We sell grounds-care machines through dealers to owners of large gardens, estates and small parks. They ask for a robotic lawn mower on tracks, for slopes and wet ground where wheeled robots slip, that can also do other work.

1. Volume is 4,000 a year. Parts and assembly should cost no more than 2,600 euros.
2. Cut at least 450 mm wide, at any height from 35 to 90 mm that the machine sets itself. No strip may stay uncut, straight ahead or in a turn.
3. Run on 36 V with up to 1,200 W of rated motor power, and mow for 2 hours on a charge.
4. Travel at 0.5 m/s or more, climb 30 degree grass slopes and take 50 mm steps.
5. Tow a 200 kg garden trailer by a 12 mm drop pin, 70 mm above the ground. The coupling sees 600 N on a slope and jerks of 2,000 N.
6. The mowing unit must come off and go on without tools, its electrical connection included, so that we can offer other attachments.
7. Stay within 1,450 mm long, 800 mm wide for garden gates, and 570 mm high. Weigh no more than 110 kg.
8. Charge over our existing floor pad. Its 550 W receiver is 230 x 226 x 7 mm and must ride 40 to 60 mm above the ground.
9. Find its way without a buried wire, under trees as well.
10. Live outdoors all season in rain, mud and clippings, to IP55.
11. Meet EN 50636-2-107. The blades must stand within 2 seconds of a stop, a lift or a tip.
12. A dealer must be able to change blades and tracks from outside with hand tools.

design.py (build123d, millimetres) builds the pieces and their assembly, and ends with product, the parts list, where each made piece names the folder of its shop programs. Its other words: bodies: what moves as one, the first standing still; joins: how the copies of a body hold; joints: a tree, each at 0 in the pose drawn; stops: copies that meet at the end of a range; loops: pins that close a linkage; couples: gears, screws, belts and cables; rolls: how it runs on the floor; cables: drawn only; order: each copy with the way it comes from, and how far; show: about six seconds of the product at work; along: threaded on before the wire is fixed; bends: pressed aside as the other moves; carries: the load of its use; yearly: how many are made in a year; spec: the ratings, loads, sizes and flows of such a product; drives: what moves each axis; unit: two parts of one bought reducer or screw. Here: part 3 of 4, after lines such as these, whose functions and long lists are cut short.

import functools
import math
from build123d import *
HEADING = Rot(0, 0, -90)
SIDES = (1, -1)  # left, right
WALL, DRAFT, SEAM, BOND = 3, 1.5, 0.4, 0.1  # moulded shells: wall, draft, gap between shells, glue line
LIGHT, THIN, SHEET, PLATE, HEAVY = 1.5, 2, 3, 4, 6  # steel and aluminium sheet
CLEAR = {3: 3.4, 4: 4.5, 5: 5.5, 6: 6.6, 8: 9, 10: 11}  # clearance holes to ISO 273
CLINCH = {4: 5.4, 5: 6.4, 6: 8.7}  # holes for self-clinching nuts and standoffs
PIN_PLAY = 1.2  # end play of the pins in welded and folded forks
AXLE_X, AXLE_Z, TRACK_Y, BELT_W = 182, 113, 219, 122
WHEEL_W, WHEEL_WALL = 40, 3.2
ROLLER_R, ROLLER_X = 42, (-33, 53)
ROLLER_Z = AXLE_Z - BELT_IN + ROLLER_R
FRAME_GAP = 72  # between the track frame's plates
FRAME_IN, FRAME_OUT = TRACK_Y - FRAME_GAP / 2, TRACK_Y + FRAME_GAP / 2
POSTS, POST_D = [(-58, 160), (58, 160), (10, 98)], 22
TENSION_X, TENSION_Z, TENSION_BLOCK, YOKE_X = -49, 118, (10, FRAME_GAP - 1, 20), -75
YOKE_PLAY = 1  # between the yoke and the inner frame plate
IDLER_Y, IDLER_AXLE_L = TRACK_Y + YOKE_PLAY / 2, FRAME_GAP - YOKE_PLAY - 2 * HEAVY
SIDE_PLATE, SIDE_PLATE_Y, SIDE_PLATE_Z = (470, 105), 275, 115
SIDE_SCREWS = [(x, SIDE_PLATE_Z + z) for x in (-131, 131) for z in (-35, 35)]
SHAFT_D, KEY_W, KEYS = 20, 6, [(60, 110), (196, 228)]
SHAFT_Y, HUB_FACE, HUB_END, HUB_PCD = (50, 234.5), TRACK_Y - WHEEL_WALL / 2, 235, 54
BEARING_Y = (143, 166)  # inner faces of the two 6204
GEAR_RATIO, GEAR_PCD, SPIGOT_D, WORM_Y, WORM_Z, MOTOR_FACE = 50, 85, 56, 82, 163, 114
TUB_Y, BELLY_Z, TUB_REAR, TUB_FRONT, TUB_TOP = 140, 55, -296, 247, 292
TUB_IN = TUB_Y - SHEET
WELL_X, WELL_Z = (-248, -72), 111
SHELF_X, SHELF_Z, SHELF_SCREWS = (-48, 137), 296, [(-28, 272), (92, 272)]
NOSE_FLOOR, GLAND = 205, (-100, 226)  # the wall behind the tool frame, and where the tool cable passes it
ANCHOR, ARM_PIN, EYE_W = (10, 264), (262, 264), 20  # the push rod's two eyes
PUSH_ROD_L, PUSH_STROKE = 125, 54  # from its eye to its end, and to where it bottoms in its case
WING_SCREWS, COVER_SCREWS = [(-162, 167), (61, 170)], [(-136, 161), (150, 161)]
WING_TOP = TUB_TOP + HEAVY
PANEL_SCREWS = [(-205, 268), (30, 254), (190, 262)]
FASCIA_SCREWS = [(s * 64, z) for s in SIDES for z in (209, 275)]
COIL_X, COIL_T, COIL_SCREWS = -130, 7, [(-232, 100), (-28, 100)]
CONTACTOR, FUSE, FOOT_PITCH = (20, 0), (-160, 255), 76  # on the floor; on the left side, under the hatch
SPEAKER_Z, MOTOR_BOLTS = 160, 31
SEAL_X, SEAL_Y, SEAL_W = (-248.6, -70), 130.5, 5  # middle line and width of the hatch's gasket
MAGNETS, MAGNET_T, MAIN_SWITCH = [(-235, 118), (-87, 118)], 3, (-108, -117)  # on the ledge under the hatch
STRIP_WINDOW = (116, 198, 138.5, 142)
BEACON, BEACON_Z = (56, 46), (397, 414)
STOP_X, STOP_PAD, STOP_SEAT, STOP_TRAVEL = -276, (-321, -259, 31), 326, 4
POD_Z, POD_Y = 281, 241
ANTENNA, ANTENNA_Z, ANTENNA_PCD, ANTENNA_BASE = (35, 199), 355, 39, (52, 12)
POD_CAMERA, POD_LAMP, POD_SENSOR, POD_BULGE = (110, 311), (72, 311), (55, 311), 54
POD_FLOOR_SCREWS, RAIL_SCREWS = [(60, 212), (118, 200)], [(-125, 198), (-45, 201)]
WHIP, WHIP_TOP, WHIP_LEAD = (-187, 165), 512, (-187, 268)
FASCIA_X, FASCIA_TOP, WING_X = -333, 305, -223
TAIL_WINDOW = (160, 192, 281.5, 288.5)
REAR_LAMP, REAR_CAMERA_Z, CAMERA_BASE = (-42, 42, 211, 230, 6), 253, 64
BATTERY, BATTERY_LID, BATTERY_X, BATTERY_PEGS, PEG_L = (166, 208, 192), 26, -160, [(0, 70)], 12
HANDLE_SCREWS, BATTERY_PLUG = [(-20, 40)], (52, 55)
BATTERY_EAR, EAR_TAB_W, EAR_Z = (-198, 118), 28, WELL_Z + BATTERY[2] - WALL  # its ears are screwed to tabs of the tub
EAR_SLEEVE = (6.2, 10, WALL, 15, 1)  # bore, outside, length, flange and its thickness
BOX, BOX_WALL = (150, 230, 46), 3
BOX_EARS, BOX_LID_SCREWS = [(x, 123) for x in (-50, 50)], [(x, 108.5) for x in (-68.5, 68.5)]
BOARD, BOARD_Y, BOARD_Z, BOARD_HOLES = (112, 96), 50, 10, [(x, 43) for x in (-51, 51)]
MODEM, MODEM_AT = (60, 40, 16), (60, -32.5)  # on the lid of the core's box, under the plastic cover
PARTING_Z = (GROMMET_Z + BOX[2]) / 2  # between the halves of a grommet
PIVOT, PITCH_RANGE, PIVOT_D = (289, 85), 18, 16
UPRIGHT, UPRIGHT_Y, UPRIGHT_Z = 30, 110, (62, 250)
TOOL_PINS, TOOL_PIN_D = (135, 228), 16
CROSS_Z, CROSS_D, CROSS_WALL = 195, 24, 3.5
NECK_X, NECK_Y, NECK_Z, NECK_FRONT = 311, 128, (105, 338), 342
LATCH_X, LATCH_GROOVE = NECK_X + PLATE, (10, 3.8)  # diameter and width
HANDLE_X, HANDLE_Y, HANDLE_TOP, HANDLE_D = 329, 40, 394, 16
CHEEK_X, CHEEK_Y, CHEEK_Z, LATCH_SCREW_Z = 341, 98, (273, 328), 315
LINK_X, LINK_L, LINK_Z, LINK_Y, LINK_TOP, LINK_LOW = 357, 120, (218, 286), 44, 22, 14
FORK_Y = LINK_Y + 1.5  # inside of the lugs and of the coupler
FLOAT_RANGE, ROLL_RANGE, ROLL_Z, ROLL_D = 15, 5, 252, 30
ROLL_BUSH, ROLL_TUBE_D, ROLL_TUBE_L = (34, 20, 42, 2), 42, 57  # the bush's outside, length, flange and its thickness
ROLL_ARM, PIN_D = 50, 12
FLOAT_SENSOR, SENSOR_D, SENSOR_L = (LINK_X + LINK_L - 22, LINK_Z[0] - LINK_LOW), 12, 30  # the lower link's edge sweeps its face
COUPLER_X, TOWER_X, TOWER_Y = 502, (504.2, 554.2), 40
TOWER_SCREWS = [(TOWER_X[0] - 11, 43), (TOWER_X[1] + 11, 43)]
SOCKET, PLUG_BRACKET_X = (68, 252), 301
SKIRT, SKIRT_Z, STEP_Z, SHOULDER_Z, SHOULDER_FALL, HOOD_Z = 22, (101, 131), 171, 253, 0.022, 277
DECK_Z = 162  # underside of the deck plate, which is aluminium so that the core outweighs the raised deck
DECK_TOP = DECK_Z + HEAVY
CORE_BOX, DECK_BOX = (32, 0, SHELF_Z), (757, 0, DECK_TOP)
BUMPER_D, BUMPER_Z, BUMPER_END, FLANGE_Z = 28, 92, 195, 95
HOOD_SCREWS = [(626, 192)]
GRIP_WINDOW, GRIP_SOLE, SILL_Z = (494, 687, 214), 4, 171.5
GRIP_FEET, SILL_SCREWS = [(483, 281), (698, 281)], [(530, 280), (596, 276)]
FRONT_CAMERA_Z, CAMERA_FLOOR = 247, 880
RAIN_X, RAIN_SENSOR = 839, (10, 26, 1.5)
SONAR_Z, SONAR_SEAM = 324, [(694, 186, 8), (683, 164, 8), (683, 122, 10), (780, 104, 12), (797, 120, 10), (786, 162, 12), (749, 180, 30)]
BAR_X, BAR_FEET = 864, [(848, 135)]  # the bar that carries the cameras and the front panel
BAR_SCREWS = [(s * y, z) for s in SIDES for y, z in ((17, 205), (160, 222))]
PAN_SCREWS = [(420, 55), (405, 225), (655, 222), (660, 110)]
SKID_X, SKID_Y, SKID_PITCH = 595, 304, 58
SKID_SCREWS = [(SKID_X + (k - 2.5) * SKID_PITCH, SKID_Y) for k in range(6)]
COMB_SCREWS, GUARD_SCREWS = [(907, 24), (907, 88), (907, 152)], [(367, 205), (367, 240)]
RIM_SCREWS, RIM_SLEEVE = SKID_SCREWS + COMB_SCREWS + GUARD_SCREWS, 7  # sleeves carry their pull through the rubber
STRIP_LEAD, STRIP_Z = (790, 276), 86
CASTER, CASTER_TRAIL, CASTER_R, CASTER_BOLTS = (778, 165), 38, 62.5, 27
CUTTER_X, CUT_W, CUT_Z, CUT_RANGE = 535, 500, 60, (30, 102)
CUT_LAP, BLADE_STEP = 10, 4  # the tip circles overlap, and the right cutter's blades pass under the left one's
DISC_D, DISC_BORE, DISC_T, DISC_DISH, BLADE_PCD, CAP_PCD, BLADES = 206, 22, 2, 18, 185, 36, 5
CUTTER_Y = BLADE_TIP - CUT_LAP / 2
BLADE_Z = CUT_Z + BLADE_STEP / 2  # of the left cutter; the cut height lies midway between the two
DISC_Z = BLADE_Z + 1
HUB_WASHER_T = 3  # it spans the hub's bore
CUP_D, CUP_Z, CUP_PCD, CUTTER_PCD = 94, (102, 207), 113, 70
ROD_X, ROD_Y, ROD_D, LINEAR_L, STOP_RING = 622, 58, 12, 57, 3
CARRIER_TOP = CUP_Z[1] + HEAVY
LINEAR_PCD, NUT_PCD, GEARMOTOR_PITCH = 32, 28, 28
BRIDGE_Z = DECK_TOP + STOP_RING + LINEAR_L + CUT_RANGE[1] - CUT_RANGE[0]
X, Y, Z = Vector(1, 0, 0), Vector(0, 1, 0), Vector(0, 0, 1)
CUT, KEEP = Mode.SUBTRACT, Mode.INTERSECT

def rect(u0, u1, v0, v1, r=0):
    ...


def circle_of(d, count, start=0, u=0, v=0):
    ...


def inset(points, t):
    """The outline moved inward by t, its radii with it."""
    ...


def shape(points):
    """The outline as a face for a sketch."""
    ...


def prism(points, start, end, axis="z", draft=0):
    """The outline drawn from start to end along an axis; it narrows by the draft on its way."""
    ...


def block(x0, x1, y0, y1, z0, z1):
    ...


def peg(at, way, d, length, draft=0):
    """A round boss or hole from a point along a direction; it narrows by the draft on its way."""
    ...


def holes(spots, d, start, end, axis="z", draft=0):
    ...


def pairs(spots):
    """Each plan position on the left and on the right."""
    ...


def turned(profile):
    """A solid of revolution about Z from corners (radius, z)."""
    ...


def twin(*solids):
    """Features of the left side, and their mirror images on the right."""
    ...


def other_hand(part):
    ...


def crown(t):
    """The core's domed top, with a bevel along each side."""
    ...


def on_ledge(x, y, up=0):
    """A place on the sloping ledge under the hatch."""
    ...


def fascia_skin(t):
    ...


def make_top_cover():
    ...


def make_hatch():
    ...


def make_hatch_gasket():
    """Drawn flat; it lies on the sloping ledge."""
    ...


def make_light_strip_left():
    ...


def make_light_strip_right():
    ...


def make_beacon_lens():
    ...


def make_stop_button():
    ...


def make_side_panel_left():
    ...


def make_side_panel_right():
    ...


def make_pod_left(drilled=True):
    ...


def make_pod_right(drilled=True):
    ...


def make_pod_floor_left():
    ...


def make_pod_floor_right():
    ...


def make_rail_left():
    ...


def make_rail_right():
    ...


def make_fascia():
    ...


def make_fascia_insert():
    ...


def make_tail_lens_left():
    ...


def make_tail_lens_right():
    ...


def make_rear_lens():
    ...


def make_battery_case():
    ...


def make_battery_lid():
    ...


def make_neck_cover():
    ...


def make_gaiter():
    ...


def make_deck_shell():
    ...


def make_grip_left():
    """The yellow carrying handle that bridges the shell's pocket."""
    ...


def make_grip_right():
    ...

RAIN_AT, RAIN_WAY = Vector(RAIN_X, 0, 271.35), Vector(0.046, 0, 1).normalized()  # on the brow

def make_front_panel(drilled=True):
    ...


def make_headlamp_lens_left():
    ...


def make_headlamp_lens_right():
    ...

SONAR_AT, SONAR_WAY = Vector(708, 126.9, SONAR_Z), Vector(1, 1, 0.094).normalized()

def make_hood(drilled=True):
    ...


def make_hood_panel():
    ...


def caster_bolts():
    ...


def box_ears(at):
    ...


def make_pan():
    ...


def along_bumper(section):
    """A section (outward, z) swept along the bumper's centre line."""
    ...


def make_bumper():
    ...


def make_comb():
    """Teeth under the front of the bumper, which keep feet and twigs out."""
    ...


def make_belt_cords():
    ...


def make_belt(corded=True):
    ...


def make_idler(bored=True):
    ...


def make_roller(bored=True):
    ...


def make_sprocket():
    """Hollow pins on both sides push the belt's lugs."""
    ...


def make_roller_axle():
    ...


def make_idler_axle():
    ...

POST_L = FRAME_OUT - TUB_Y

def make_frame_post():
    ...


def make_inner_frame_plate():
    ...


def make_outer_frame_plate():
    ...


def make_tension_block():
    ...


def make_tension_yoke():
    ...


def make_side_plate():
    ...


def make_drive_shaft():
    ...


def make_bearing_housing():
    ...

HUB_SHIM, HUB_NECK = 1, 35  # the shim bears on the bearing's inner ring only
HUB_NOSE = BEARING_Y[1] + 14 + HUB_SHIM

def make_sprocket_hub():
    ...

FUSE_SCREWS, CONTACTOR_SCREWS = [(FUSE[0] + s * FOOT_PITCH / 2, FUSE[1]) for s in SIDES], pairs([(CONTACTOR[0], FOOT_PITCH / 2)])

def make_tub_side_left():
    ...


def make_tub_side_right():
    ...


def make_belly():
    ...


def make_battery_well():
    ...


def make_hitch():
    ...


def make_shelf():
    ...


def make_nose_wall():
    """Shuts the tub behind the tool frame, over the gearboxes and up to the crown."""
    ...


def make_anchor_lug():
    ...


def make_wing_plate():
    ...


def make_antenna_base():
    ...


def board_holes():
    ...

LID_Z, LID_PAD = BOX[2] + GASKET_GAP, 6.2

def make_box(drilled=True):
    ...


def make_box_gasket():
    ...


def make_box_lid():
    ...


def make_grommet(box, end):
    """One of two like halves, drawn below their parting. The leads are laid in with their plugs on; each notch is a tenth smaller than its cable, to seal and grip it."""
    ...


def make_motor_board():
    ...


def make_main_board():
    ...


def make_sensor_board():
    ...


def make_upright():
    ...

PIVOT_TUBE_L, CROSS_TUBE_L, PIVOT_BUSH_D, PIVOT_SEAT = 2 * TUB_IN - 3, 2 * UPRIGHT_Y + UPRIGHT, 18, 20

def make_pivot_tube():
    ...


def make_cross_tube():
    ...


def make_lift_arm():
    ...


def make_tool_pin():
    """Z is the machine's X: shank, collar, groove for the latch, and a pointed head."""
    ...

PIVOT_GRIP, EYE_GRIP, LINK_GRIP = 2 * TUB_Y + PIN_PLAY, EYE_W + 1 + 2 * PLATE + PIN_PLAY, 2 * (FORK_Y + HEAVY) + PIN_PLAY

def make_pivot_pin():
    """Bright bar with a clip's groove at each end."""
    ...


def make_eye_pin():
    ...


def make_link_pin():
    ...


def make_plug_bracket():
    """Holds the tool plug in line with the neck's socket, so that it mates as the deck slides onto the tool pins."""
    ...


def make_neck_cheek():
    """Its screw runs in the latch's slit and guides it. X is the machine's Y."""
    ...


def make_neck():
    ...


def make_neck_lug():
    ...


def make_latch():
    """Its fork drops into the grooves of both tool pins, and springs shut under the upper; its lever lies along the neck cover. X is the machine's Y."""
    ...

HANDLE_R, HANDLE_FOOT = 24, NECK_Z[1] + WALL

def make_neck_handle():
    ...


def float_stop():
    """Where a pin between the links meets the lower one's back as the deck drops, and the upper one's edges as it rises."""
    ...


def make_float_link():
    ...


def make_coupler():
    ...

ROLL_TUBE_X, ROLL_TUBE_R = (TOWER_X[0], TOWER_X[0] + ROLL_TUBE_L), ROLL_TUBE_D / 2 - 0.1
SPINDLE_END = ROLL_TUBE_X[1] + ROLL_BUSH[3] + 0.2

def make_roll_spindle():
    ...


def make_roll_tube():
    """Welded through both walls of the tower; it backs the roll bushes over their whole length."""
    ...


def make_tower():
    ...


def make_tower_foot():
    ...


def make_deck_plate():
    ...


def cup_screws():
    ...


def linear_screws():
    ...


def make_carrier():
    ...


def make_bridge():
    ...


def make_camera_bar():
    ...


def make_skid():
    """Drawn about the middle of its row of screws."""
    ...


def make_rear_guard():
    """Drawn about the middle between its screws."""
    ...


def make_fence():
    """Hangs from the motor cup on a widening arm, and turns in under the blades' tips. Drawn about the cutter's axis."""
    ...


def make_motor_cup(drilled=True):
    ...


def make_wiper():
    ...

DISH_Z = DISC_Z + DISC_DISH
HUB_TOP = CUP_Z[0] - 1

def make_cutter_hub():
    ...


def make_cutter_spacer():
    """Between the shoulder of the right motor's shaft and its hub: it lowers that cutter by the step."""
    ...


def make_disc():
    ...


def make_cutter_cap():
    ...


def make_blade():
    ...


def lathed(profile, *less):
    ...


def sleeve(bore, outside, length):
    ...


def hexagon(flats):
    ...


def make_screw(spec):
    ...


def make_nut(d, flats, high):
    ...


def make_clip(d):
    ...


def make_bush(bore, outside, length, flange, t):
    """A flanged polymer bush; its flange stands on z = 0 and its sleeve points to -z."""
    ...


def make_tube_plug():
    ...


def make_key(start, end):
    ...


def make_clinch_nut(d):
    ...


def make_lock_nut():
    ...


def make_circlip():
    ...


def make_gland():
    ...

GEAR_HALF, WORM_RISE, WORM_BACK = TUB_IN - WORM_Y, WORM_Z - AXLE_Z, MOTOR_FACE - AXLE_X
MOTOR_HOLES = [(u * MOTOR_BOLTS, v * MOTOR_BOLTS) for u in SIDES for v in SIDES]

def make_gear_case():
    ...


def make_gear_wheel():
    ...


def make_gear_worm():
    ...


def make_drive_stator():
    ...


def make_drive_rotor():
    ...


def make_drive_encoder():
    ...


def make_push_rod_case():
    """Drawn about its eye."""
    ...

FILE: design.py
def make_push_rod():
    with BuildPart() as p:
        add(peg((-11, 0, 0), X, EYE_W, PUSH_ROD_L + 11))
        add(holes([(0, 0)], 10.05, -20, 20, "y"), mode=CUT)
    return p.part


def footed(length, width, height):
    with BuildPart() as p:
        add([prism(rect(-length / 2, length / 2, -width / 2, width / 2, 4), 0, height), prism(rect(-7, 7, -FOOT_PITCH / 2 - 7, FOOT_PITCH / 2 + 7, 4), 0, 4)])
        add(holes(pairs([(0, FOOT_PITCH / 2)]), CLEAR[4], 0, 4), mode=CUT)
    return p.part


def slab(length, width, height, r=2, less=()):
    with BuildPart() as p:
        with BuildSketch():
            RectangleRounded(length, width, r)
        extrude(amount=height)
        if less:
            add(less, mode=CUT)
    return p.part


def make_cells():
    """Two tiers of forty 21700 cells in their holders."""
    with BuildPart() as p:
        add([prism(rect(-75, 75, -96, 96, 8), z, z + 8) for z in (0, 70, 140)])
        add(holes([(x * 24, y * 23 - 11.5) for x in (-2, -1, 0, 1, 2) for y in range(-3, 5)], 21, 4, 144))
    return p.part


def make_battery_handle():
    with BuildPart() as p:
        add(prism(rect(-32, 32, -50, 50, 4), 0, 2))
        add(prism(rect(-8, 30, -46, 46, 10), 2, 9).cut(prism(rect(-1, 23, -39, 39, 5), 1, 10)))
        add(holes(pairs(HANDLE_SCREWS), CLEAR[4], 0, 2), mode=CUT)
    return p.part


def make_socket(d):
    """A round panel socket; its flange stands on z = 0."""
    return lathed([(0, -14), (d / 2, -14), (d / 2, 0), (d / 2 + 3, 0), (d / 2 + 3, 3), (d / 2 - 2, 3), (d / 2 - 2, -8), (0, -8)])


def make_plug(d, length):
    return lathed([(0, -8), (d / 2 - 2, -8), (d / 2 - 2, 3), (d / 2 + 2, 3), (d / 2 + 2, length / 2), (d / 2 - 2, length), (0, length)])


def make_tool_plug():
    """Drawn from the neck's face; its nose floats in its flange"""
    seat = NECK_X - PLUG_BRACKET_X
    return lathed([(0, -7.8), (7, -7.8), (7.9, -6), (7.9, 3.2), (13, 3.2), (13, seat), (10, seat), (10, seat + 14), (8, seat + 16), (8, 36), (0, 36)])


def make_strip_lamp():
    """A length of LED tape behind the left light strip."""
    x0, x1, y0, y1 = STRIP_WINDOW
    with BuildPart() as p:
        add(prism(rect(x0 - 4, x1 + 3, y0 - 2.5, y1 + 0.6), 360, 390))
        add(crown(WALL + BOND), mode=KEEP)
        add(crown(WALL + 2), mode=CUT)
    return p.part


def make_tail_lamp():
    """The LED module behind the left tail lens."""
    with BuildPart() as p:
        add(prism(inset(rect(*TAIL_WINDOW), -3.5), -235, -320, "x"))
        add(fascia_skin(WALL + BOND), mode=KEEP)
        add(fascia_skin(WALL + 3), mode=CUT)
    return p.part


def make_rain_sensor():
    length, width, high = RAIN_SENSOR
    with BuildPart() as p:
        add([prism(rect(-length / 2, length / 2, -width / 2, width / 2, 3), 0, high), peg((0, 0, 0), -Z, 4.8, 8)])
        add([block(-3, 3, y - 0.8, y + 0.8, high - 0.8, high) for y in (-7.5, -2.5, 2.5, 7.5)], mode=CUT)
    return p.part


def make_stereo_camera():
    with BuildPart() as p:
        add([prism(rect(-45, 45, -11, 11, 3), 0, 10), *holes([(s * CAMERA_BASE / 2, 0) for s in SIDES], 16.6, 10, 14.5)])
        add(holes([(s * 20, 0) for s in SIDES], 3, 0, 7), mode=CUT)
    return p.part


def make_side_camera():
    return lathed([(0, -22), (9.9, -22), (9.9, 0), (21, 0), (21, 1.5), (19, 3), (8, 3), (7, 1.6), (4, 2.6), (0, 3)])


def make_sonar():
    with BuildPart() as p:
        add(prism(rect(-17, 17, -9, 9, 8.9), 0, 5))
        add(holes([(s * 8.5, 0) for s in SIDES], 11, 5, 6.5))
    return p.part


def make_antenna():
    return lathed([(0, -12), (6, -12), (6, 0), (13.5, 0), (13.5, 63), (12, 65), (0, 65)])


def make_whip():
    top = WHIP_TOP - WING_TOP
    return lathed([(0, -10), (5, -10), (5, 0), (9, 0), (9, 16), (7.5, 18), (7.5, 42), (8.5, 43), (8.5, 62), (4, 72), (4, 88), (1.5, 90), (1.5, top - 14), (2.8, top - 13), (2.8, top - 1), (1.5, top), (0, top)])


def make_stop_switch():
    return lathed([(0, -38), (8, -38), (8, 0), (10.5, 0), (10.5, 3), (5.1, 3), (5.1, -12), (0, -12)])


def make_contact_strip(box):
    with BuildPart() as p:
        add(along_bumper(shape(rect(-0.4, 4.4, -12, 1.9))))
        add(block(*box, 0, 200), mode=KEEP)
    return p.part


def make_caster_plate():
    with BuildPart() as p:
        add([prism(rect(-37, 37, -37, 37, 7), 0, -4), peg((0, 0, 0), -Z, 56, 15)])
        add([peg((0, 0, -15), Z, 16.1, 8), peg((0, 0, -7), Z, 30, 5), *holes([(u * CASTER_BOLTS, v * CASTER_BOLTS) for u in SIDES for v in SIDES], CLEAR[6], 0, -4)], mode=CUT)
    return p.part


def make_caster_fork():
    top = DECK_Z - 15.1
    leg = [(24, top - 2), (-26, top - 2), (-CASTER_TRAIL - 18, CASTER_R - 14, 12), (-CASTER_TRAIL + 8, CASTER_R - 14, 12)]
    with BuildPart() as p:
        add([peg((0, 0, top), -Z, 60, 6), peg((0, 0, top), Z, 16, 10), peg((0, 0, top + 8.2), Z, 29.8, 4.6), *twin(prism(leg, 18.2, 21.2, "y")), *holes([(-CASTER_TRAIL, CASTER_R)], 12, -23, 23, "y")])
    return p.part


def make_caster_wheel():
    half = [(6.05, 18), (16, 18), (20, 13), (46, 13), (50, 17), (CASTER_R, 17, 14)]
    return lathed([*half, *((r, -z, *c) for r, z, *c in half[::-1])])


def make_cutter_stator():
    z = CUP_Z[0] + 4
    return lathed([(8.6, z), (40, z), (40, z + 86), (37, z + 90), (0, z + 90), (0, z + 84), (8.6, z + 84), (8.6, z + 72), (22, z + 72), (22, z + 16), (8.6, z + 16)], *holes(circle_of(CUTTER_PCD, 4, 45), 5, z, z + 12))


def make_cutter_rotor():
    z = CUP_Z[0] + 4
    with BuildPart() as p:
        add(turned([(0, DISH_Z + 0.5), (5.99, DISH_Z + 0.5), (5.99, HUB_TOP), (8.5, HUB_TOP), (8.5, z + 16.2), (21.5, z + 16.2), (21.5, z + 71.8), (8.5, z + 71.8), (8.5, z + 83), (0, z + 83)]))
        add(block(0, 7.5, -2, 2, DISH_Z + 3, HUB_TOP - 2))
        add(peg((0, 0, DISH_Z), Z, 5, 14), mode=CUT)
    return p.part


def make_blade_screw():
    return lathed([(0, -2.2), (5, -2.2), (6.5, -1), (6.5, 0), (4, 0), (4, 1), (2, 1), (2, 6), (0, 6)], prism(hexagon(2.5), -2.2, -0.6))


def make_guide_rod():
    length = BRIDGE_Z - DECK_TOP
    return lathed([(3, 0), (ROD_D / 2, 0), (ROD_D / 2, length), (3, length), (3, length - 16), (0, length - 16), (0, 16), (3, 16)])


def make_linear_bearing():
    spots = [(s * LINEAR_PCD / 2, 0) for s in SIDES]
    return lathed([(6.02, -6), (21, -6), (21, 0), (10.5, 0), (10.5, LINEAR_L - 6), (6.02, LINEAR_L - 6)],
                  *twin(block(-21, 21, 13.5, 21, -6, 0)), *holes(spots, CLEAR[4], 0, -6), *holes(spots, 7.5, -1.9, -6))


def make_height_motor():
    with BuildPart() as p:
        add([prism(rect(-18, 18, -22, 22, 4), 0, 28), peg((-18, 0, 15), -X, 28, 62)])
        add([peg((0, 0, 0), Z, 10.1, 12), peg((0, 0, 12), Z, 24, 8), *holes(pairs([(0, GEARMOTOR_PITCH / 2)]), 4, 0, 9)], mode=CUT)
    return p.part


def make_lead_screw():
    foot = DECK_TOP + 6 - BRIDGE_Z - PLATE
    return lathed([(0, foot), (5, foot), (5, 12.1), (11.8, 12.1), (11.8, 19.9), (0, 19.9)])


def make_lead_nut():
    return lathed([(5.05, 0), (18, 0), (18, 5), (9, 5), (9, 20), (5.05, 20)], *holes(pairs([(0, NUT_PCD / 2)]), CLEAR[4], 0, 5))


# ---------------------------------------------------------------- places
def put(at, way, x_dir=None):
    return Location(Plane(at, x_dir=x_dir, z_dir=way))


def from_above(spots, z):
    return [Pos(x, y, z) for x, y in spots]


def from_below(spots, z):
    return [put((x, y, z), -Z, X) for x, y in spots]


def outward(spots, y, way=1):
    """Side-view positions on the left, then on the right, facing out (or in)."""
    return [put((x, s * y, z), Y * s * way, Z) for s in SIDES for x, z in spots]


def lengthwise(spots, x, way=1):
    return [put((x, y, z), X * way, Y) for y, z in spots]


def each(places, piece):
    return [at * piece for at in places]


def within(places, inner):
    return [outer * at for outer in places for at in inner]


HERE = Location()
DRIVES = [put((AXLE_X, 0, AXLE_Z), Y * s, Z * s) for s in SIDES]
IDLER, ROLLERS = (-AXLE_X, AXLE_Z), [(x, ROLLER_Z) for x in ROLLER_X]
WHEELS = outward([IDLER], IDLER_Y) + outward(ROLLERS, TRACK_Y)
WHEEL_BEARINGS = within(WHEELS, [Pos(0, 0, WHEEL_W / 2 - 10), Pos(0, 0, -WHEEL_W / 2)])
WHEEL_SPACERS = [put(Z * s * WHEEL_W / 2, Z * s, X) for s in SIDES]
SHAFT_BEARINGS = within(DRIVES, [Pos(0, 0, y) for y in BEARING_Y])
TRACKS = [Pos(0, s * TRACK_Y, AXLE_Z) for s in SIDES]
MOTORS = lengthwise([(s * WORM_Y, WORM_Z) for s in SIDES], MOTOR_FACE)
BOXES = [Pos(CORE_BOX), Pos(DECK_BOX)]
BOX_ENDS = [[put((x, 0, PARTING_Z), X, Y), put((x + BOX_WALL, 0, PARTING_Z), -X, Y)] for x in (-BOX[0] / 2, BOX[0] / 2 - BOX_WALL)]  # lower and upper half of each grommet
FUSE_AT = put((FUSE[0], TUB_IN, FUSE[1]), -Y, Z)
BATTERY_AT, LID_TOP, CELLS_TOP = Pos(BATTERY_X, 0, WELL_Z), BATTERY[2] + BATTERY_LID, WELL_Z + WALL + 148
POD_WALL = [put((0, s * (POD_Y - 0.55), POD_CAMERA[1]), (0, s, 0.026), X) for s in SIDES]
ANTENNAS = [Pos(ANTENNA[0], s * ANTENNA[1], ANTENNA_Z) * Rot(0, 0, 90 - 90 * s) for s in SIDES]
EYE_PINS = [put((x, (EYE_GRIP - PIN_PLAY) / 2, z), -Y, X) for x, z in (ANCHOR, ARM_PIN)]
LINK_EYES = [(x, z) for x in (LINK_X, LINK_X + LINK_L) for z in LINK_Z]
LINK_PINS = [put((x, (LINK_GRIP - PIN_PLAY) / 2, z), -Y, X) for x, z in (*LINK_EYES, float_stop())]
FLOAT_SENSOR_AT = put((FLOAT_SENSOR[0], -LINK_Y - 1, FLOAT_SENSOR[1]), -Y, X)
PIVOT_PIN = put((PIVOT[0], 0, PIVOT[1]), -Y, X)
CUTTERS = [Pos(CUTTER_X, s * CUTTER_Y) for s in SIDES]
SPINDLES = [at * Rot(0, 0, -90 * s) for at, s in zip(CUTTERS, SIDES)]
HUBS = [SPINDLES[0], SPINDLES[1] * Pos(0, 0, -BLADE_STEP)]
BLADE_PIVOTS = within(HUBS, [Rot(0, 0, 360 * k / BLADES) * Pos(BLADE_PCD / 2, 0, BLADE_Z) for k in range(BLADES)])
CASTERS = from_above(pairs([CASTER]), 0)
SONARS = [put((SONAR_AT.X, s * SONAR_AT.Y, SONAR_Z), (SONAR_WAY.X, s * SONAR_WAY.Y, SONAR_WAY.Z), (1, -s, 0)) for s in SIDES]
FRONT_STRIP, SIDE_STRIP = (796, 1000, -400, 400), (440, 784, 250, 400)  # where the bumper's three contact strips lie

if __name__ == "__main__":
    assembly = Compound(children=[
        HERE * make_belly(),  # Belly-1
        HERE * make_tub_side_left(),  # Tub side left-1
        HERE * make_tub_side_right(),  # Tub side right-1
        put((WHIP_LEAD[0], -TUB_IN, WHIP_LEAD[1]), Y, X) * make_bush(7, 10, SHEET, 13, 1),  # Tub cable bush-1
        HERE * make_battery_well(),  # Battery well-1
        HERE * make_hitch(),  # Hitch-1
        HERE * make_shelf(),  # Shelf-1
        *each([Pos(0, s * (EYE_W + 1 + PLATE) / 2) for s in SIDES], make_anchor_lug()),  # Anchor lug
        HERE * make_nose_wall(),  # Nose wall-1
        put((SHELF_X[1] + LIGHT, *GLAND), X, Y) * make_gland(),  # Cable gland-1
        put((SHELF_X[1], *GLAND), -X, Y) * make_nut(16, 22, 5),  # Gland nut-1
        *each(outward(SHELF_SCREWS, TUB_IN - PLATE, -1), make_clinch_nut(6)),  # Shelf nut
        *each(outward(SHELF_SCREWS, TUB_Y), make_screw("ISO7380 M6x12")),  # Shelf screw
        Pos(COIL_X, 0, BELLY_Z - COIL_T) * slab(230, 226, COIL_T, 14, holes([(x - COIL_X, y) for x, y in pairs(COIL_SCREWS)], CLEAR[5], 0, COIL_T)),  # Charging receiver-1
        *each(from_above(pairs(COIL_SCREWS), BELLY_Z + SHEET), make_clinch_nut(5)),  # Receiver nut
        *each(from_below(pairs(COIL_SCREWS), BELLY_Z - COIL_T), make_screw("ISO7380 M5x12")),  # Receiver screw
        Pos(*CONTACTOR, BELLY_Z + SHEET) * footed(46, 56, 54),  # Contactor-1
        FUSE_AT * footed(26, 60, 28),  # Fuse block-1
        *each(from_below(CONTACTOR_SCREWS, BELLY_Z) + outward(FUSE_SCREWS, TUB_Y)[:2], make_clinch_nut(4)),  # Foot nut
        *each(from_above(CONTACTOR_SCREWS, BELLY_Z + SHEET + 4) + outward(FUSE_SCREWS, TUB_IN - 4, -1)[:2], make_screw("ISO4762 M4x10")),  # Foot screw
        put((TUB_REAR + SHEET, 0, SPEAKER_Z), X, Y) * lathed([(0, 3), (20, 0), (25, 0), (25, 4), (14, 12), (14, 22), (0, 22)]),  # Speaker-1
        # track frames and wheels
        *each([Pos(0, FRAME_IN - PLATE), Pos(0, -FRAME_IN)], make_inner_frame_plate()),  # Inner frame plate
        *each([Pos(0, FRAME_OUT), Pos(0, -FRAME_OUT - PLATE)], make_outer_frame_plate()),  # Outer frame plate
        *each(outward(POSTS, TUB_Y + POST_L / 2), make_frame_post()),  # Frame post
        *each(outward(POSTS, TUB_IN, -1), make_screw("ISO4017 M10x20")),  # Inner post bolt
        *each(outward(POSTS, FRAME_OUT + PLATE), make_screw("ISO4017 M10x20")),  # Outer post bolt
        *each([Pos(TENSION_X, s * (TRACK_Y - 0.5), TENSION_Z) for s in SIDES], make_tension_block()),  # Tension block
        *each([Pos(0, s * IDLER_Y, AXLE_Z) for s in SIDES], make_tension_yoke()),  # Tension yoke
        *each(lengthwise([(s * (TRACK_Y - 0.5), TENSION_Z) for s in SIDES], YOKE_X + 45), make_screw("ISO4017 M8x45")),  # Tension screw
        *each(lengthwise([(s * (TRACK_Y - 0.5), TENSION_Z) for s in SIDES], TENSION_X + 5), make_nut(8, 13, 4)),  # Tension nut
        *each(WHEELS[:2], make_idler()),  # Idler
        *each(WHEELS[:2], make_idler_axle()),  # Idler axle
        *each(WHEELS[2:], make_roller()),  # Roller
        *each(WHEELS[2:], make_roller_axle()),  # Roller axle
        *each(WHEEL_BEARINGS, sleeve(12, 18.4, 10)),  # Wheel bearing inner
        *each(WHEEL_BEARINGS, sleeve(19, 32, 10)),  # Wheel bearing outer

        *each(within(WHEELS[:2], WHEEL_SPACERS), sleeve(12.2, 16, (IDLER_AXLE_L - WHEEL_W) / 2)),  # Idler spacer
        *each(within(WHEELS[2:], WHEEL_SPACERS), sleeve(12.2, 16, (FRAME_GAP - WHEEL_W) / 2)),  # Roller spacer
        *each(outward([IDLER], FRAME_IN + YOKE_PLAY, -1), make_screw("ISO4762 M8x16")),  # Yoke screw
        *each(outward(ROLLERS, FRAME_IN - PLATE, -1), make_screw("ISO4762 M8x20")),  # Inner axle screw
        *each(outward([IDLER, *ROLLERS], FRAME_OUT + PLATE), make_screw("ISO4762 M8x20")),  # Outer axle screw
        *each(TRACKS, make_belt()),  # Belt
        *each(TRACKS, make_belt_cords()),  # Belt cords
        *each(outward(SIDE_SCREWS, FRAME_OUT), sleeve(6, CLINCH[6], SIDE_PLATE_Y - FRAME_OUT)),  # Standoff
        *each([Pos(0, SIDE_PLATE_Y), Pos(0, -SIDE_PLATE_Y - 2)], make_side_plate()),  # Side plate
        *each(outward(SIDE_SCREWS, SIDE_PLATE_Y + 2), make_screw("ISO4762 M6x12")),  # Side plate screw
        # track drives
        *each([Pos(AXLE_X, s * WORM_Y, AXLE_Z) for s in SIDES], make_gear_case()),  # Gear case
        *each(within(DRIVES, [Pos(0, 0, WORM_Y)]), make_gear_wheel()),  # Worm wheel
        *each(within(DRIVES, [Pos(0, 0, WORM_Y - GEAR_HALF - 6)]), lathed([(0, 0), (17.6, 0), (17.6, 4), (16, 4), (16, 1.5), (0, 1.5)])),  # Gear cap
        *each(MOTORS, make_gear_worm()),  # Worm
        *each(MOTORS, make_drive_stator()),  # Drive stator
        *each(MOTORS, make_drive_rotor()),  # Drive rotor
        *each(within(MOTORS, [Pos(0, 0, -136)]), sleeve(11.2, 70, 32)),  # Drive brake
        *each(MOTORS, make_drive_encoder()),  # Drive encoder
        *each(within(MOTORS, from_below(MOTOR_HOLES, -8)), make_screw("ISO4762 M5x16")),  # Drive motor screw
        *each(DRIVES, make_bearing_housing()),  # Bearing housing
        *each(outward(circle_of(GEAR_PCD, 4, 45, AXLE_X, AXLE_Z), TUB_Y + 8), make_screw("ISO4762 M8x25")),  # Gear bolt
        *each(DRIVES, make_drive_shaft()),  # Drive shaft
        *each(SHAFT_BEARINGS, sleeve(SHAFT_D, 28.6, 14)),  # Shaft bearing inner
        *each(SHAFT_BEARINGS, sleeve(29.3, 47, 14)),  # Shaft bearing outer
        *each(within(DRIVES, [Pos(0, 0, HUB_NOSE - HUB_SHIM)]), sleeve(SHAFT_D + 0.1, 28, HUB_SHIM)),  # Hub shim
        *each(within(DRIVES, [Pos(0, 0, HUB_NOSE)]), sleeve(HUB_NECK, 47, 7)),  # Shaft seal
        *each(DRIVES, make_circlip()),  # Shaft circlip
        *each(DRIVES, make_key(*KEYS[0])),  # Gear key
        *each(DRIVES, make_key(*KEYS[1])),  # Hub key
        *each(DRIVES, make_sprocket_hub()),  # Sprocket hub
        *each(within(DRIVES, [Pos(0, 0, HUB_END)]), sleeve(9, 28, 3)),  # Shaft washer
        *each(within(DRIVES, [Pos(0, 0, HUB_END + 3)]), make_screw("ISO4762 M8x20")),  # Shaft screw
        *each(within(DRIVES, [Pos(0, 0, TRACK_Y)]), make_sprocket()),  # Sprocket
        *each(within(DRIVES, from_above(circle_of(HUB_PCD, 5), HUB_FACE + WHEEL_WALL)), sleeve(6.4, 12, 1.6)),  # Sprocket washer
        *each(within(DRIVES, from_above(circle_of(HUB_PCD, 5), HUB_FACE + WHEEL_WALL + 1.6)), make_screw("ISO4762 M6x12")),  # Sprocket screw
        # tool frame
        *each([Pos(PIVOT[0], s * UPRIGHT_Y) for s in SIDES], make_upright()),  # Upright
        put((PIVOT[0], 0, PIVOT[1]), Y, X) * make_pivot_tube(),  # Pivot tube-1
        put((PIVOT[0], 0, CROSS_Z), Y, X) * make_cross_tube(),  # Cross tube-1
        *each([Pos(0, s * (EYE_W + 1 + PLATE) / 2) for s in SIDES], make_lift_arm()),  # Lift arm
        *each(lengthwise([(s * UPRIGHT_Y, z) for z in TOOL_PINS for s in SIDES], 0), make_tool_pin()),  # Tool pin
        HERE * make_plug_bracket(),  # Plug bracket-1
        *each(lengthwise([SOCKET], NECK_X, -1), make_tool_plug()),  # Tool plug
        put((PLUG_BRACKET_X - PLATE, *SOCKET), -X, Z) * make_nut(20, 24, 4),  # Tool plug nut-1
        *each(outward([(PIVOT[0], CROSS_Z)], CROSS_TUBE_L / 2), make_tube_plug()),  # Tube plug
        *each(outward([PIVOT], PIVOT_TUBE_L / 2), make_bush(PIVOT_D, PIVOT_BUSH_D, 16, 24, 1)),  # Pivot bush
        PIVOT_PIN * make_pivot_pin(),  # Pivot pin-1
        *each([put((PIVOT[0], s * PIVOT_GRIP / 2, PIVOT[1]), Y * s, X) for s in SIDES], make_clip(PIVOT_D)),  # Pivot clip
        Pos(ARM_PIN[0], 0, ARM_PIN[1]) * make_push_rod_case(),  # Push rod case-1
        Pos(ANCHOR[0], 0, ANCHOR[1]) * make_push_rod(),  # Push rod-1
        *each(EYE_PINS, make_eye_pin()),  # Eye pin
        *each(within(EYE_PINS, [Pos(0, 0, EYE_GRIP)]), make_clip(10)),  # Eye clip
        # electronics of the core, then of the deck
        *each(BOXES, make_box()),  # Electronics box
        *each(within(BOXES, [Pos(0, BOARD_Y, BOARD_Z)]), make_motor_board()),  # Motor board
        BOXES[0] * Pos(0, -BOARD_Y, BOARD_Z) * make_main_board(),  # Main board-1
        BOXES[1] * Pos(0, -BOARD_Y, BOARD_Z) * make_sensor_board(),  # Sensor board-1
        *each(within(BOXES, from_above(board_holes(), BOARD_Z + 1.6)), make_screw("ISO4762 M3x6")),  # Board screw
        *each(within(BOXES[:1], BOX_ENDS[0]), make_grommet("core", -1)),  # Core rear grommet
        *each(within(BOXES[:1], BOX_ENDS[1]), make_grommet("core", 1)),  # Core front grommet
        *each(within(BOXES[1:], BOX_ENDS[0]), make_grommet("deck", -1)),  # Deck rear grommet
        *each(within(BOXES[1:], BOX_ENDS[1]), make_grommet("deck", 1)),  # Deck front grommet
        *each(within(BOXES, [Pos(0, 0, BOX[2])]), make_box_gasket()),  # Box gasket
        *each(within(BOXES, [Pos(0, 0, LID_Z)]), make_box_lid()),  # Box lid
        *each(within(BOXES, from_above(pairs(BOX_LID_SCREWS), LID_Z + PLATE)), make_screw("ISO4762 M4x12")),  # Lid screw
        *each(from_below(box_ears(CORE_BOX), SHELF_Z - PLATE) + from_below(box_ears(DECK_BOX), DECK_Z), make_clinch_nut(5)),  # Box nut
        *each(within(BOXES, from_above(pairs(BOX_EARS), 4)), make_screw("ISO4762 M5x12")),  # Box screw
        Pos(*MODEM_AT, SHELF_Z + LID_Z + PLATE) * slab(*MODEM, 6),  # Modem-1
        # battery
        BATTERY_AT * make_battery_case(),  # Battery case-1
        BATTERY_AT * Pos(0, 0, WALL) * make_cells(),  # Cell block-1
        Pos(BATTERY_X - 10, 0, CELLS_TOP) * slab(100, 150, 16),  # Battery manager-1
        BATTERY_AT * make_battery_lid(),  # Battery lid-1
        BATTERY_AT * Pos(0, 0, LID_TOP) * make_battery_handle(),  # Battery handle-1
        *each(within([BATTERY_AT], from_above(pairs(HANDLE_SCREWS), LID_TOP + 2)), make_screw("TAPPING 4.2x13")),  # Battery handle screw
        BATTERY_AT * Pos(*BATTERY_PLUG, LID_TOP) * make_socket(24),  # Battery socket-1
        BATTERY_AT * Pos(*BATTERY_PLUG, LID_TOP - WALL - 4) * make_nut(24, 30, 4),  # Battery socket nut-1
        BATTERY_AT * Pos(*BATTERY_PLUG, LID_TOP) * make_plug(24, 22),  # Battery plug-1
        *each(from_below(pairs([BATTERY_EAR]), EAR_Z - SHEET), make_clinch_nut(6)),  # Battery nut
        *each(from_above(pairs([BATTERY_EAR]), EAR_Z + WALL), make_bush(*EAR_SLEEVE)),  # Battery sleeve
        *each(from_above(pairs([BATTERY_EAR]), EAR_Z + WALL + EAR_SLEEVE[4]), make_screw("ISO7380 M6x12")),  # Battery screw
        # shells of the core
        HERE * make_side_panel_left(),  # Side panel left-1
        HERE * make_side_panel_right(),  # Side panel right-1
        *each(outward(PANEL_SCREWS, TUB_IN, -1), make_clinch_nut(5)),  # Panel nut
        *each(outward(PANEL_SCREWS, TUB_Y + WALL), make_screw("ISO7380 M5x8")),  # Panel screw
        HERE * make_top_cover(),  # Top cover-1
        *each(from_below(pairs(COVER_SCREWS), TUB_TOP - SHEET), make_clinch_nut(5)),  # Cover nut
        *each(from_above(pairs(COVER_SCREWS), TUB_TOP + WALL), make_screw("ISO7380 M5x8")),  # Cover screw
        HERE * make_hatch(),  # Hatch-1
        on_ledge(sum(SEAL_X) / 2, 0) * make_hatch_gasket(),  # Hatch gasket-1
        *each([on_ledge(*spot, up) for up in (0, MAGNET_T) for spot in pairs(MAGNETS)], sleeve(0, 10, MAGNET_T)),  # Hatch magnet
        on_ledge(*MAIN_SWITCH) * make_stop_switch(),  # Main switch-1
        on_ledge(*MAIN_SWITCH) * lathed([(0, -8), (4.97, -8), (4.97, 7.5), (4.6, 8), (0, 8)]),  # Main button-1
        on_ledge(*MAIN_SWITCH, -WALL - 3) * make_nut(16, 19, 3),  # Main switch nut-1
        HERE * make_light_strip_left(),  # Light strip left-1
        HERE * make_light_strip_right(),  # Light strip right-1
        HERE * (strip_lamp := make_strip_lamp()),  # Left strip lamp-1
        HERE * other_hand(strip_lamp),  # Right strip lamp-1
        HERE * make_beacon_lens(),  # Beacon lens-1
        Pos(0, 0, BEACON_Z[0]) * slab(30, 24, 4, 8),  # Beacon lamp-1
        Pos(STOP_X, 0, STOP_SEAT) * make_stop_switch(),  # Stop switch-1
        Pos(STOP_X, 0, STOP_SEAT) * lathed([(0, -8), (4.97, -8), (4.97, 24.5), (4.6, 25), (0, 25)]),  # Stop plunger-1
        Pos(STOP_X, 0, STOP_SEAT - WALL - 3) * make_nut(16, 19, 3),  # Stop nut-1
        HERE * make_stop_button(),  # Stop button-1
        *each([Pos(0, 0, TUB_TOP + HEAVY / 2) * Rot(90 - 90 * s, 0, 0) for s in SIDES], make_wing_plate()),  # Wing plate
        *each(from_below(pairs(WING_SCREWS), TUB_TOP - SHEET), make_clinch_nut(6)),  # Tab nut
        *each(from_above(pairs(WING_SCREWS[:1]), WING_TOP), make_screw("ISO4762 M6x16")),  # Wing screw
        HERE * make_rail_left(),  # Rail left-1
        HERE * make_rail_right(),  # Rail right-1
        *each(from_below(pairs(RAIL_SCREWS), TUB_TOP), make_screw("TAPPING 4.2x16")),  # Rail screw
        HERE * make_pod_floor_left(),  # Pod floor left-1
        HERE * make_pod_floor_right(),  # Pod floor right-1
        *each(from_above(pairs(POD_FLOOR_SCREWS), WING_TOP), make_screw("TAPPING 3.5x13")),  # Pod floor screw
        HERE * make_pod_left(True),  # Pod left-1
        HERE * make_pod_right(),  # Pod right-1
        *each(from_above(pairs(WING_SCREWS[1:]), WING_TOP), sleeve(6.2, 8, WALL)),  # Pod sleeve
        *each(from_above(pairs(WING_SCREWS[1:]), WING_TOP + WALL), make_screw("ISO4762 M6x16")),  # Pod screw
        *each(within(POD_WALL, [Pos(POD_CAMERA[0], 0)]), make_side_camera()),  # Side camera
        *each(within(POD_WALL, [Pos(POD_LAMP[0], 0)]), lathed([(0, -14), (4.9, -14), (4.9, 0), (7, 0), (6, 1.5), (0, 2)])),  # Pod lamp
        *each(within(POD_WALL, [Pos(POD_SENSOR[0], 0)]), lathed([(0, -8), (1.9, -8), (1.9, 0), (2.8, 0), (2.8, 0.8), (0, 0.8)])),  # Light sensor
        *each(ANTENNAS, make_antenna_base()),  # Antenna base
        *each(within(ANTENNAS, from_above(circle_of(ANTENNA_PCD, 3, 90), ANTENNA_BASE[1])), make_screw("TAPPING 2.9x22")),  # Antenna screw
        *each(within(ANTENNAS, [Pos(0, 0, ANTENNA_BASE[1])]), make_antenna()),  # Satellite antenna
        Pos(WHIP[0], -WHIP[1], WING_TOP) * make_whip(),  # Whip antenna-1
        HERE * make_fascia(),  # Fascia-1
        *each(lengthwise(FASCIA_SCREWS, TUB_REAR + SHEET), make_clinch_nut(4)),  # Fascia nut
        *each(lengthwise(FASCIA_SCREWS, TUB_REAR - WALL, -1), make_screw("ISO4762 M4x8")),  # Fascia screw
        HERE * make_fascia_insert(),  # Fascia insert-1
        HERE * make_tail_lens_left(),  # Tail lens left-1
        HERE * make_tail_lens_right(),  # Tail lens right-1
        HERE * (tail_lamp := make_tail_lamp()),  # Left tail lamp-1
        HERE * other_hand(tail_lamp),  # Right tail lamp-1
        HERE * make_rear_lens(),  # Rear lens-1
        put((FASCIA_X + 12, 0, REAR_LAMP[2] + 9.5), X, Y) * slab(84, 19, 3),  # Rear lamp-1
        *each(lengthwise([(0, REAR_CAMERA_Z)], FASCIA_X + 22, -1) + lengthwise([(0, FRONT_CAMERA_Z)], BAR_X + SHEET), make_stereo_camera()),  # Stereo camera
        # neck and float links
        HERE * make_neck(),  # Neck-1
        *each([Pos(0, s * (FORK_Y + HEAVY / 2)) for s in SIDES], make_neck_lug()),  # Neck lug
        *each([Pos(LATCH_X + SHEET / 2 + 0.1, 0) * Rot(0, 0, 90 * s) * Rot(90, 0, 0) for s in SIDES], make_latch()),  # Latch
        *each([Pos(CHEEK_X - PLATE / 2, 0) * Rot(0, 0, 90 * s) * Rot(90, 0, 0) for s in SIDES], make_neck_cheek()),  # Neck cheek
        *each(lengthwise([(s * UPRIGHT_Y, LATCH_SCREW_Z) for s in SIDES], CHEEK_X), make_screw("ISO4762 M4x25")),  # Latch screw
        HERE * make_neck_cover(),  # Neck cover-1
        Pos(HANDLE_X, 0, HANDLE_FOOT) * make_neck_handle(),  # Neck handle-1
        *each(from_below(pairs([(HANDLE_X, HANDLE_Y)]), NECK_Z[1] - PLATE), make_screw("ISO4762 M6x16")),  # Neck handle screw
        *each(lengthwise([SOCKET], NECK_X, -1), make_socket(20)),  # Tool socket
        put((LATCH_X, *SOCKET), X, Z) * make_nut(20, 24, 4),  # Tool socket nut-1
        HERE * make_gaiter(),  # Gaiter-1
        *each([Pos(LINK_X, 0, z) for z in LINK_Z], make_float_link()),  # Float link
        *each(outward(LINK_EYES, LINK_Y), make_bush(PIN_D, PIN_D + 2, 4, 20, 0.9)),  # Link bush
        *each(LINK_PINS, make_link_pin()),  # Link pin
        *each(within(LINK_PINS, [Pos(0, 0, LINK_GRIP)]), make_clip(PIN_D)),  # Link clip
        HERE * make_coupler(),  # Coupler-1
        FLOAT_SENSOR_AT * sleeve(0, SENSOR_D, SENSOR_L),  # Float sensor-1
        FLOAT_SENSOR_AT * Pos(0, 0, FORK_Y + HEAVY - LINK_Y - 1) * make_nut(SENSOR_D, 17, 4),  # Float sensor nut-1
        put((0, 0, ROLL_Z), X, Y) * make_roll_spindle(),  # Roll spindle-1
        put((COUPLER_X - HEAVY, 0, ROLL_Z - ROLL_ARM), -X, Y) * make_screw("ISO4762 M6x12"),  # Roll stop-1
        put((SPINDLE_END, 0, ROLL_Z), X, Y) * sleeve(10.5, 40, 2.5),  # Spindle washer-1
        put((SPINDLE_END + 2.5, 0, ROLL_Z), X, Y) * make_screw("ISO4017 M10x20"),  # Spindle screw-1
        # deck frame
        HERE * make_deck_plate(),  # Deck plate-1
        *each(from_above(pairs([STRIP_LEAD]), DECK_TOP), make_bush(4.5, CLEAR[6], HEAVY, 10, 1)),  # Deck cable bush
        HERE * make_tower(),  # Tower-1
        HERE * make_tower_foot(),  # Tower foot-1
        *each(from_below(pairs(TOWER_SCREWS), DECK_Z), make_screw("ISO4762 M6x12")),  # Tower screw
        put((0, 0, ROLL_Z), X, Y) * make_roll_tube(),  # Roll tube-1
        *each([put((x, 0, ROLL_Z), X * s, Y) for x, s in zip(ROLL_TUBE_X, (-1, 1))], make_bush(ROLL_D, *ROLL_BUSH)),  # Roll bush
        HERE * make_pan(),  # Pan-1
        *each(from_above(pairs(PAN_SCREWS), DECK_TOP), make_clinch_nut(5)),  # Pan nut
        *each(from_below(pairs(PAN_SCREWS), DECK_Z - WALL), make_screw("ISO7380 M5x12")),  # Pan screw
        *each(within(CASTERS, [Pos(0, 0, DECK_Z)]), make_caster_plate()),  # Caster plate
        *each(CASTERS, make_caster_fork()),  # Caster fork
        *each(within(CASTERS, [put((-CASTER_TRAIL, 0, CASTER_R), Y, X)]), make_caster_wheel()),  # Caster wheel
        *each(from_above(caster_bolts(), DECK_TOP), make_clinch_nut(6)),  # Caster nut
        *each(from_below(caster_bolts(), DECK_Z - 4), make_screw("ISO7380 M6x16")),  # Caster screw
        HERE * make_bumper(),  # Bumper-1
        *each(from_above(pairs(RIM_SCREWS), FLANGE_Z), sleeve(CLEAR[4], RIM_SLEEVE, SKIRT_Z[0] - FLANGE_Z)),  # Rim sleeve
        HERE * make_contact_strip(FRONT_STRIP),  # Front contact strip-1
        HERE * (side_strip := make_contact_strip(SIDE_STRIP)),  # Left contact strip-1
        HERE * other_hand(side_strip),  # Right contact strip-1
        *each([Pos(SKID_X, s * SKID_Y) * Rot(0, 0, 90 - 90 * s) for s in SIDES], make_skid()),  # Skid
        *each([Pos(GUARD_SCREWS[0][0], s * (GUARD_SCREWS[0][1] + GUARD_SCREWS[1][1]) / 2) for s in SIDES], make_rear_guard()),  # Rear guard
        *each(from_below(pairs(SKID_SCREWS + GUARD_SCREWS), FLANGE_Z - 2), make_screw("TAPPING 4.2x22")),  # Rim screw
        HERE * make_comb(),  # Comb-1
        *each(from_below(pairs(COMB_SCREWS), FLANGE_Z - WALL), make_screw("TAPPING 4.2x22")),  # Comb screw
        # cut height and cutters
        *each(from_above(pairs([(ROD_X, ROD_Y)]), DECK_TOP), make_guide_rod()),  # Guide rod
        *each(from_above(pairs([(ROD_X, ROD_Y)]), DECK_TOP), sleeve(ROD_D + 0.2, 20, STOP_RING)),  # Stop ring
        *each(from_below(pairs([(ROD_X, ROD_Y)]), DECK_Z) + from_above(pairs([(ROD_X, ROD_Y)]), BRIDGE_Z + PLATE), make_screw("ISO4762 M6x16")),  # Rod screw
        Pos(ROD_X, 0, BRIDGE_Z) * make_bridge(),  # Bridge-1
        Pos(ROD_X, 0, BRIDGE_Z + PLATE) * make_height_motor(),  # Height motor-1
        Pos(ROD_X, 0, BRIDGE_Z + PLATE) * make_lead_screw(),  # Lead screw-1
        *each(from_below(pairs([(ROD_X, GEARMOTOR_PITCH / 2)]), BRIDGE_Z), make_screw("ISO4762 M4x10")),  # Height motor screw
        Pos(ROD_X, 0, CARRIER_TOP) * make_lead_nut(),  # Lead nut-1
        *each(from_above(pairs([(ROD_X, NUT_PCD / 2)]), CARRIER_TOP + 5), make_screw("ISO4762 M4x10")),  # Lead nut screw
        HERE * make_carrier(),  # Carrier-1
        *each(from_above(pairs([(ROD_X, ROD_Y)]), CUP_Z[1]), make_linear_bearing()),  # Linear bearing
        *each(from_below(linear_screws(), CUP_Z[1] - 1.9), make_screw("ISO4762 M4x8")),  # Linear bearing screw
        *each(CUTTERS, make_motor_cup()),  # Motor cup
        *each(from_above(cup_screws(), CARRIER_TOP), make_screw("ISO4762 M5x12")),  # Cup screw
        *each(within(CUTTERS, [Pos(0, 0, DECK_TOP)]), make_wiper()),  # Wiper
        *each(within(CUTTERS, [Pos(0, 0, CUP_Z[0])]), sleeve(17, 25, 4)),  # Cutter seal
        *each(CUTTERS, make_cutter_stator()),  # Cutter stator
        *each(SPINDLES, make_cutter_rotor()),  # Cutter rotor
        *each([at * Rot(0, 0, 90 - 90 * s) for at, s in zip(CUTTERS, SIDES)], make_fence()),  # Fence
        *each(within(CUTTERS, from_below(circle_of(CUTTER_PCD, 4, 45), CUP_Z[0] - SHEET)), make_screw("ISO4762 M5x16")),  # Cutter motor screw
        HUBS[1] * Pos(0, 0, HUB_TOP) * make_cutter_spacer(),  # Cutter spacer-1
        *each(HUBS, make_cutter_hub()),  # Cutter hub

        *each(within(HUBS, [Pos(0, 0, DISH_Z - HUB_WASHER_T)]), sleeve(5.3, 15, HUB_WASHER_T)),  # Cutter washer
        *each(within(HUBS, from_below([(0, 0)], DISH_Z - HUB_WASHER_T)), make_screw("ISO4762 M5x16")),  # Cutter screw
        *each(within(HUBS, [Pos(0, 0, DISC_Z)]), make_disc()),  # Disc
        *each(within(HUBS, [Pos(0, 0, DISH_Z)]), make_cutter_cap()),  # Cutter cap
        *each(within(HUBS, from_below(circle_of(CAP_PCD, 4, 45), DISH_Z - 3.5)), make_screw("ISO4762 M5x16")),  # Cap screw
        *each(within(BLADE_PIVOTS, [Pos(0, 0, DISC_Z + DISC_T - BLADE_Z)]), make_clinch_nut(4)),  # Blade nut
        *each(BLADE_PIVOTS, make_blade()),  # Blade
        *each(BLADE_PIVOTS, make_blade_screw()),  # Blade screw
        # shells of the deck
        HERE * make_camera_bar(),  # Camera bar-1
        *each(from_above(pairs(BAR_FEET), DECK_TOP + SHEET), make_clinch_nut(5)),  # Bar nut
        *each(from_below(pairs(BAR_FEET), DECK_Z - WALL), make_screw("ISO7380 M5x16")),  # Bar screw
        *each(lengthwise([(s * 20, FRONT_CAMERA_Z) for s in SIDES], BAR_X, -1), make_screw("ISO4762 M3x8")),  # Camera screw
        *each(lengthwise([(s * 106, 201) for s in SIDES], BAR_X + SHEET), slab(76, 20, 4)),  # Headlamp
        HERE * make_front_panel(),  # Front panel-1
        *each(lengthwise(BAR_SCREWS, BAR_X, -1), make_screw("TAPPING 4.2x13")),  # Front panel screw
        put(RAIN_AT, RAIN_WAY, Y.cross(RAIN_WAY)) * make_rain_sensor(),  # Rain sensor-1
        HERE * make_headlamp_lens_left(),  # Headlamp lens left-1
        HERE * make_headlamp_lens_right(),  # Headlamp lens right-1
        HERE * make_deck_shell(),  # Deck shell-1
        *each(from_below(pairs(SILL_SCREWS), DECK_Z), make_clinch_nut(5)),  # Sill nut
        *each(from_above(pairs(SILL_SCREWS), SILL_Z), make_screw("ISO7380 M5x12")),  # Sill screw
        HERE * make_grip_left(),  # Grip left-1
        HERE * make_grip_right(),  # Grip right-1
        *each(from_below(pairs(GRIP_FEET), DECK_Z - WALL), make_screw("ISO7380 M5x25")),  # Grip screw
        *each(within(from_above(pairs(GRIP_FEET), SILL_Z + GRIP_SOLE + 0.1), [Rot(0, 0, 90)]), make_lock_nut()),  # Grip nut
        HERE * make_hood(),  # Hood-1
        *each(from_above(pairs(HOOD_SCREWS), HOOD_Z + WALL), make_screw("TAPPING 3.5x13")),  # Hood screw
        HERE * make_hood_panel(),  # Hood panel-1
        *each(SONARS, make_sonar()),  # Sonar
    ])
    assembly.locate(HEADING)


# ---------------------------------------------------------------- the product
def W(x, y=None, z=None):
    """A point or direction of the machine, as HEADING turns it."""
    x, y, z = x if y is None else (x, y, z)
    return [round(y, 3), round(-x, 3), round(z, 3)]


def n(name, *numbers):
    """Copies of a piece by their numbers; the first, if none is given."""
    return [f"{name}-{k}" for k in numbers or (1,)]


def upto(name, last, first=1):
    return n(name, *range(first, last + 1))


def lot(name, k, size):
    """The k-th lot of so many copies."""
    return upto(name, k * size, (k - 1) * size + 1)


def ones(*names):
    return [f"{name}-1" for name in names]


def made(material, finish, *names, **more):
    return {name: {"folder": name.lower().replace(" ", "_"), "material": material, "finish": finish, **more} for name in names}


def bought(what, *names, **more):
    return {name: {"bought": what, **more} for name in names}


def unit(what, finish, **grams):
    return {name.replace("_", " "): {"bought": what, "finish": finish, "grams": g} for name, g in grams.items()}


def thread(d, pitch, start, end, male=False):
    return {"male": male, "d": d, "pitch": pitch, "from": list(start), "to": list(end)}


def hands(name):
    return f"{name} left", f"{name} right"


GREY, DARK, YELLOW, BLACK = "#3c3d42 plastic", "#222327 plastic", "#f5d927 plastic", "#1d1d1f paint"
STEEL, STRONG, NYLON = "mild steel S235", "structural steel S355", "PA6-GF30"
GEARBOX, DRIVE_MOTOR = "worm gearbox size 50, 50:1, 20 mm keyed bore, 90 N m", "brushless motor 36 V 400 W 3000 rpm with Hall sensors, spring brake and encoder"
PUSH_ROD = "linear actuator 36 V 60 W 2000 N, self-locking, with Hall encoder, 53.3 stroke between its end switches"
HEIGHT_DRIVE = "geared DC motor 36 V 15 W with lead screw Tr10x2, nut, Hall encoder and end switches"
CUTTER_MOTOR, CASTER_UNIT = "brushless motor 36 V 150 W 3000 rpm with Hall sensors and sealed bearings", "swivel castor 125 mm with plate, 60 kg"
STOP_SWITCH = "latching push-pull emergency stop switch 16 mm, two closed contacts, 48 V 3 A"
MAIN_SWITCH_UNIT = "sealed latching main switch 16 mm, 48 V 5 A"
GROMMETS = [f"{box} {end} grommet" for box in ("Core", "Deck") for end in ("rear", "front")]

# All machine screws come with a locking patch on their thread
PIECES = {
    **made(STRONG, BLACK, "Belly", *hands("Tub side"), "Hitch", "Shelf", "Anchor lug", "Inner frame plate", "Outer frame plate", "Wing plate", "Upright", "Pivot tube", "Cross tube", "Lift arm",
           "Plug bracket", "Neck", "Neck lug", "Neck cheek", "Latch", "Float link", "Coupler", "Tower", "Roll tube", "Tower foot", "Rear guard", "Fence", "Tension block", "Tension yoke"),
    **made(STEEL, BLACK, "Battery well", "Nose wall", "Frame post"),
    **made("aluminium 5052-H32", "#3a3a3c paint", "Side plate"),
    **made("stainless steel 304", "stainless steel", "Tool pin", "Roll spindle"),
    **made("free-cutting steel 11SMnPb30", "zinc steel", "Idler axle", "Roller axle", "Pivot pin"),
    **made("cold-heading steel C10C", "zinc steel", "Eye pin", "Link pin"),
    **made("steel C45", "zinc steel", "Drive shaft", "Sprocket hub"),
    **made("aluminium 6061-T6", "aluminium", "Bearing housing", "Cutter hub", "Cutter spacer"),
    **made("aluminium 6061-T6", BLACK, "Antenna base", "Deck plate", "Carrier", "Bridge"),
    **made("aluminium 6061-T4", BLACK, "Neck handle"),
    **made("aluminium 5052-H32", BLACK, "Box lid", "Camera bar", "Skid"),
    **made("aluminium A380", BLACK, "Electronics box"), **made("aluminium A380", "aluminium", "Motor cup"),
    **made("steel DC01", "#2c3038 paint", "Disc"),
    **made("stainless steel 420", "stainless steel", "Blade"),
    **made(NYLON, DARK, "Idler", "Roller", "Sprocket", "Cutter cap"),
    **made("rubber NR", "black rubber", "Belt"),
    **made("rubber EPDM", "black rubber", "Bumper", "Gaiter", "Wiper", *GROMMETS), **made("foam", "black rubber", "Box gasket", "Hatch gasket"),
    **made("ASA", GREY, "Top cover", "Hatch", *hands("Side panel"), *hands("Rail"), "Neck cover", "Front panel", "Hood"),
    **made("ASA", DARK, "Fascia insert"),
    **made("ASA", YELLOW, *hands("Pod"), *hands("Pod floor"), "Fascia", *hands("Grip"), "Hood panel"),
    **made("ASA", "#e0283a plastic", "Stop button"),
    **made("PP", GREY, "Pan", "Deck shell"),
    **made("PP", DARK, "Comb"),
    **made("PC-ABS V0", DARK, "Battery case", "Battery lid"),
    **made("PC", "#f4f2fa plastic", *hands("Light strip"), *hands("Headlamp lens"), "Rear lens"),
    **made("PC", "#e8602c plastic", "Beacon lens"),
    **made("PC", "#e8504a plastic", *hands("Tail lens")),
    **made("FR4", "green", "Motor board", "Main board", "Sensor board"),
    **bought("ISO4762 M3x6", "Board screw"), **bought("ISO4762 M3x8", "Camera screw"),
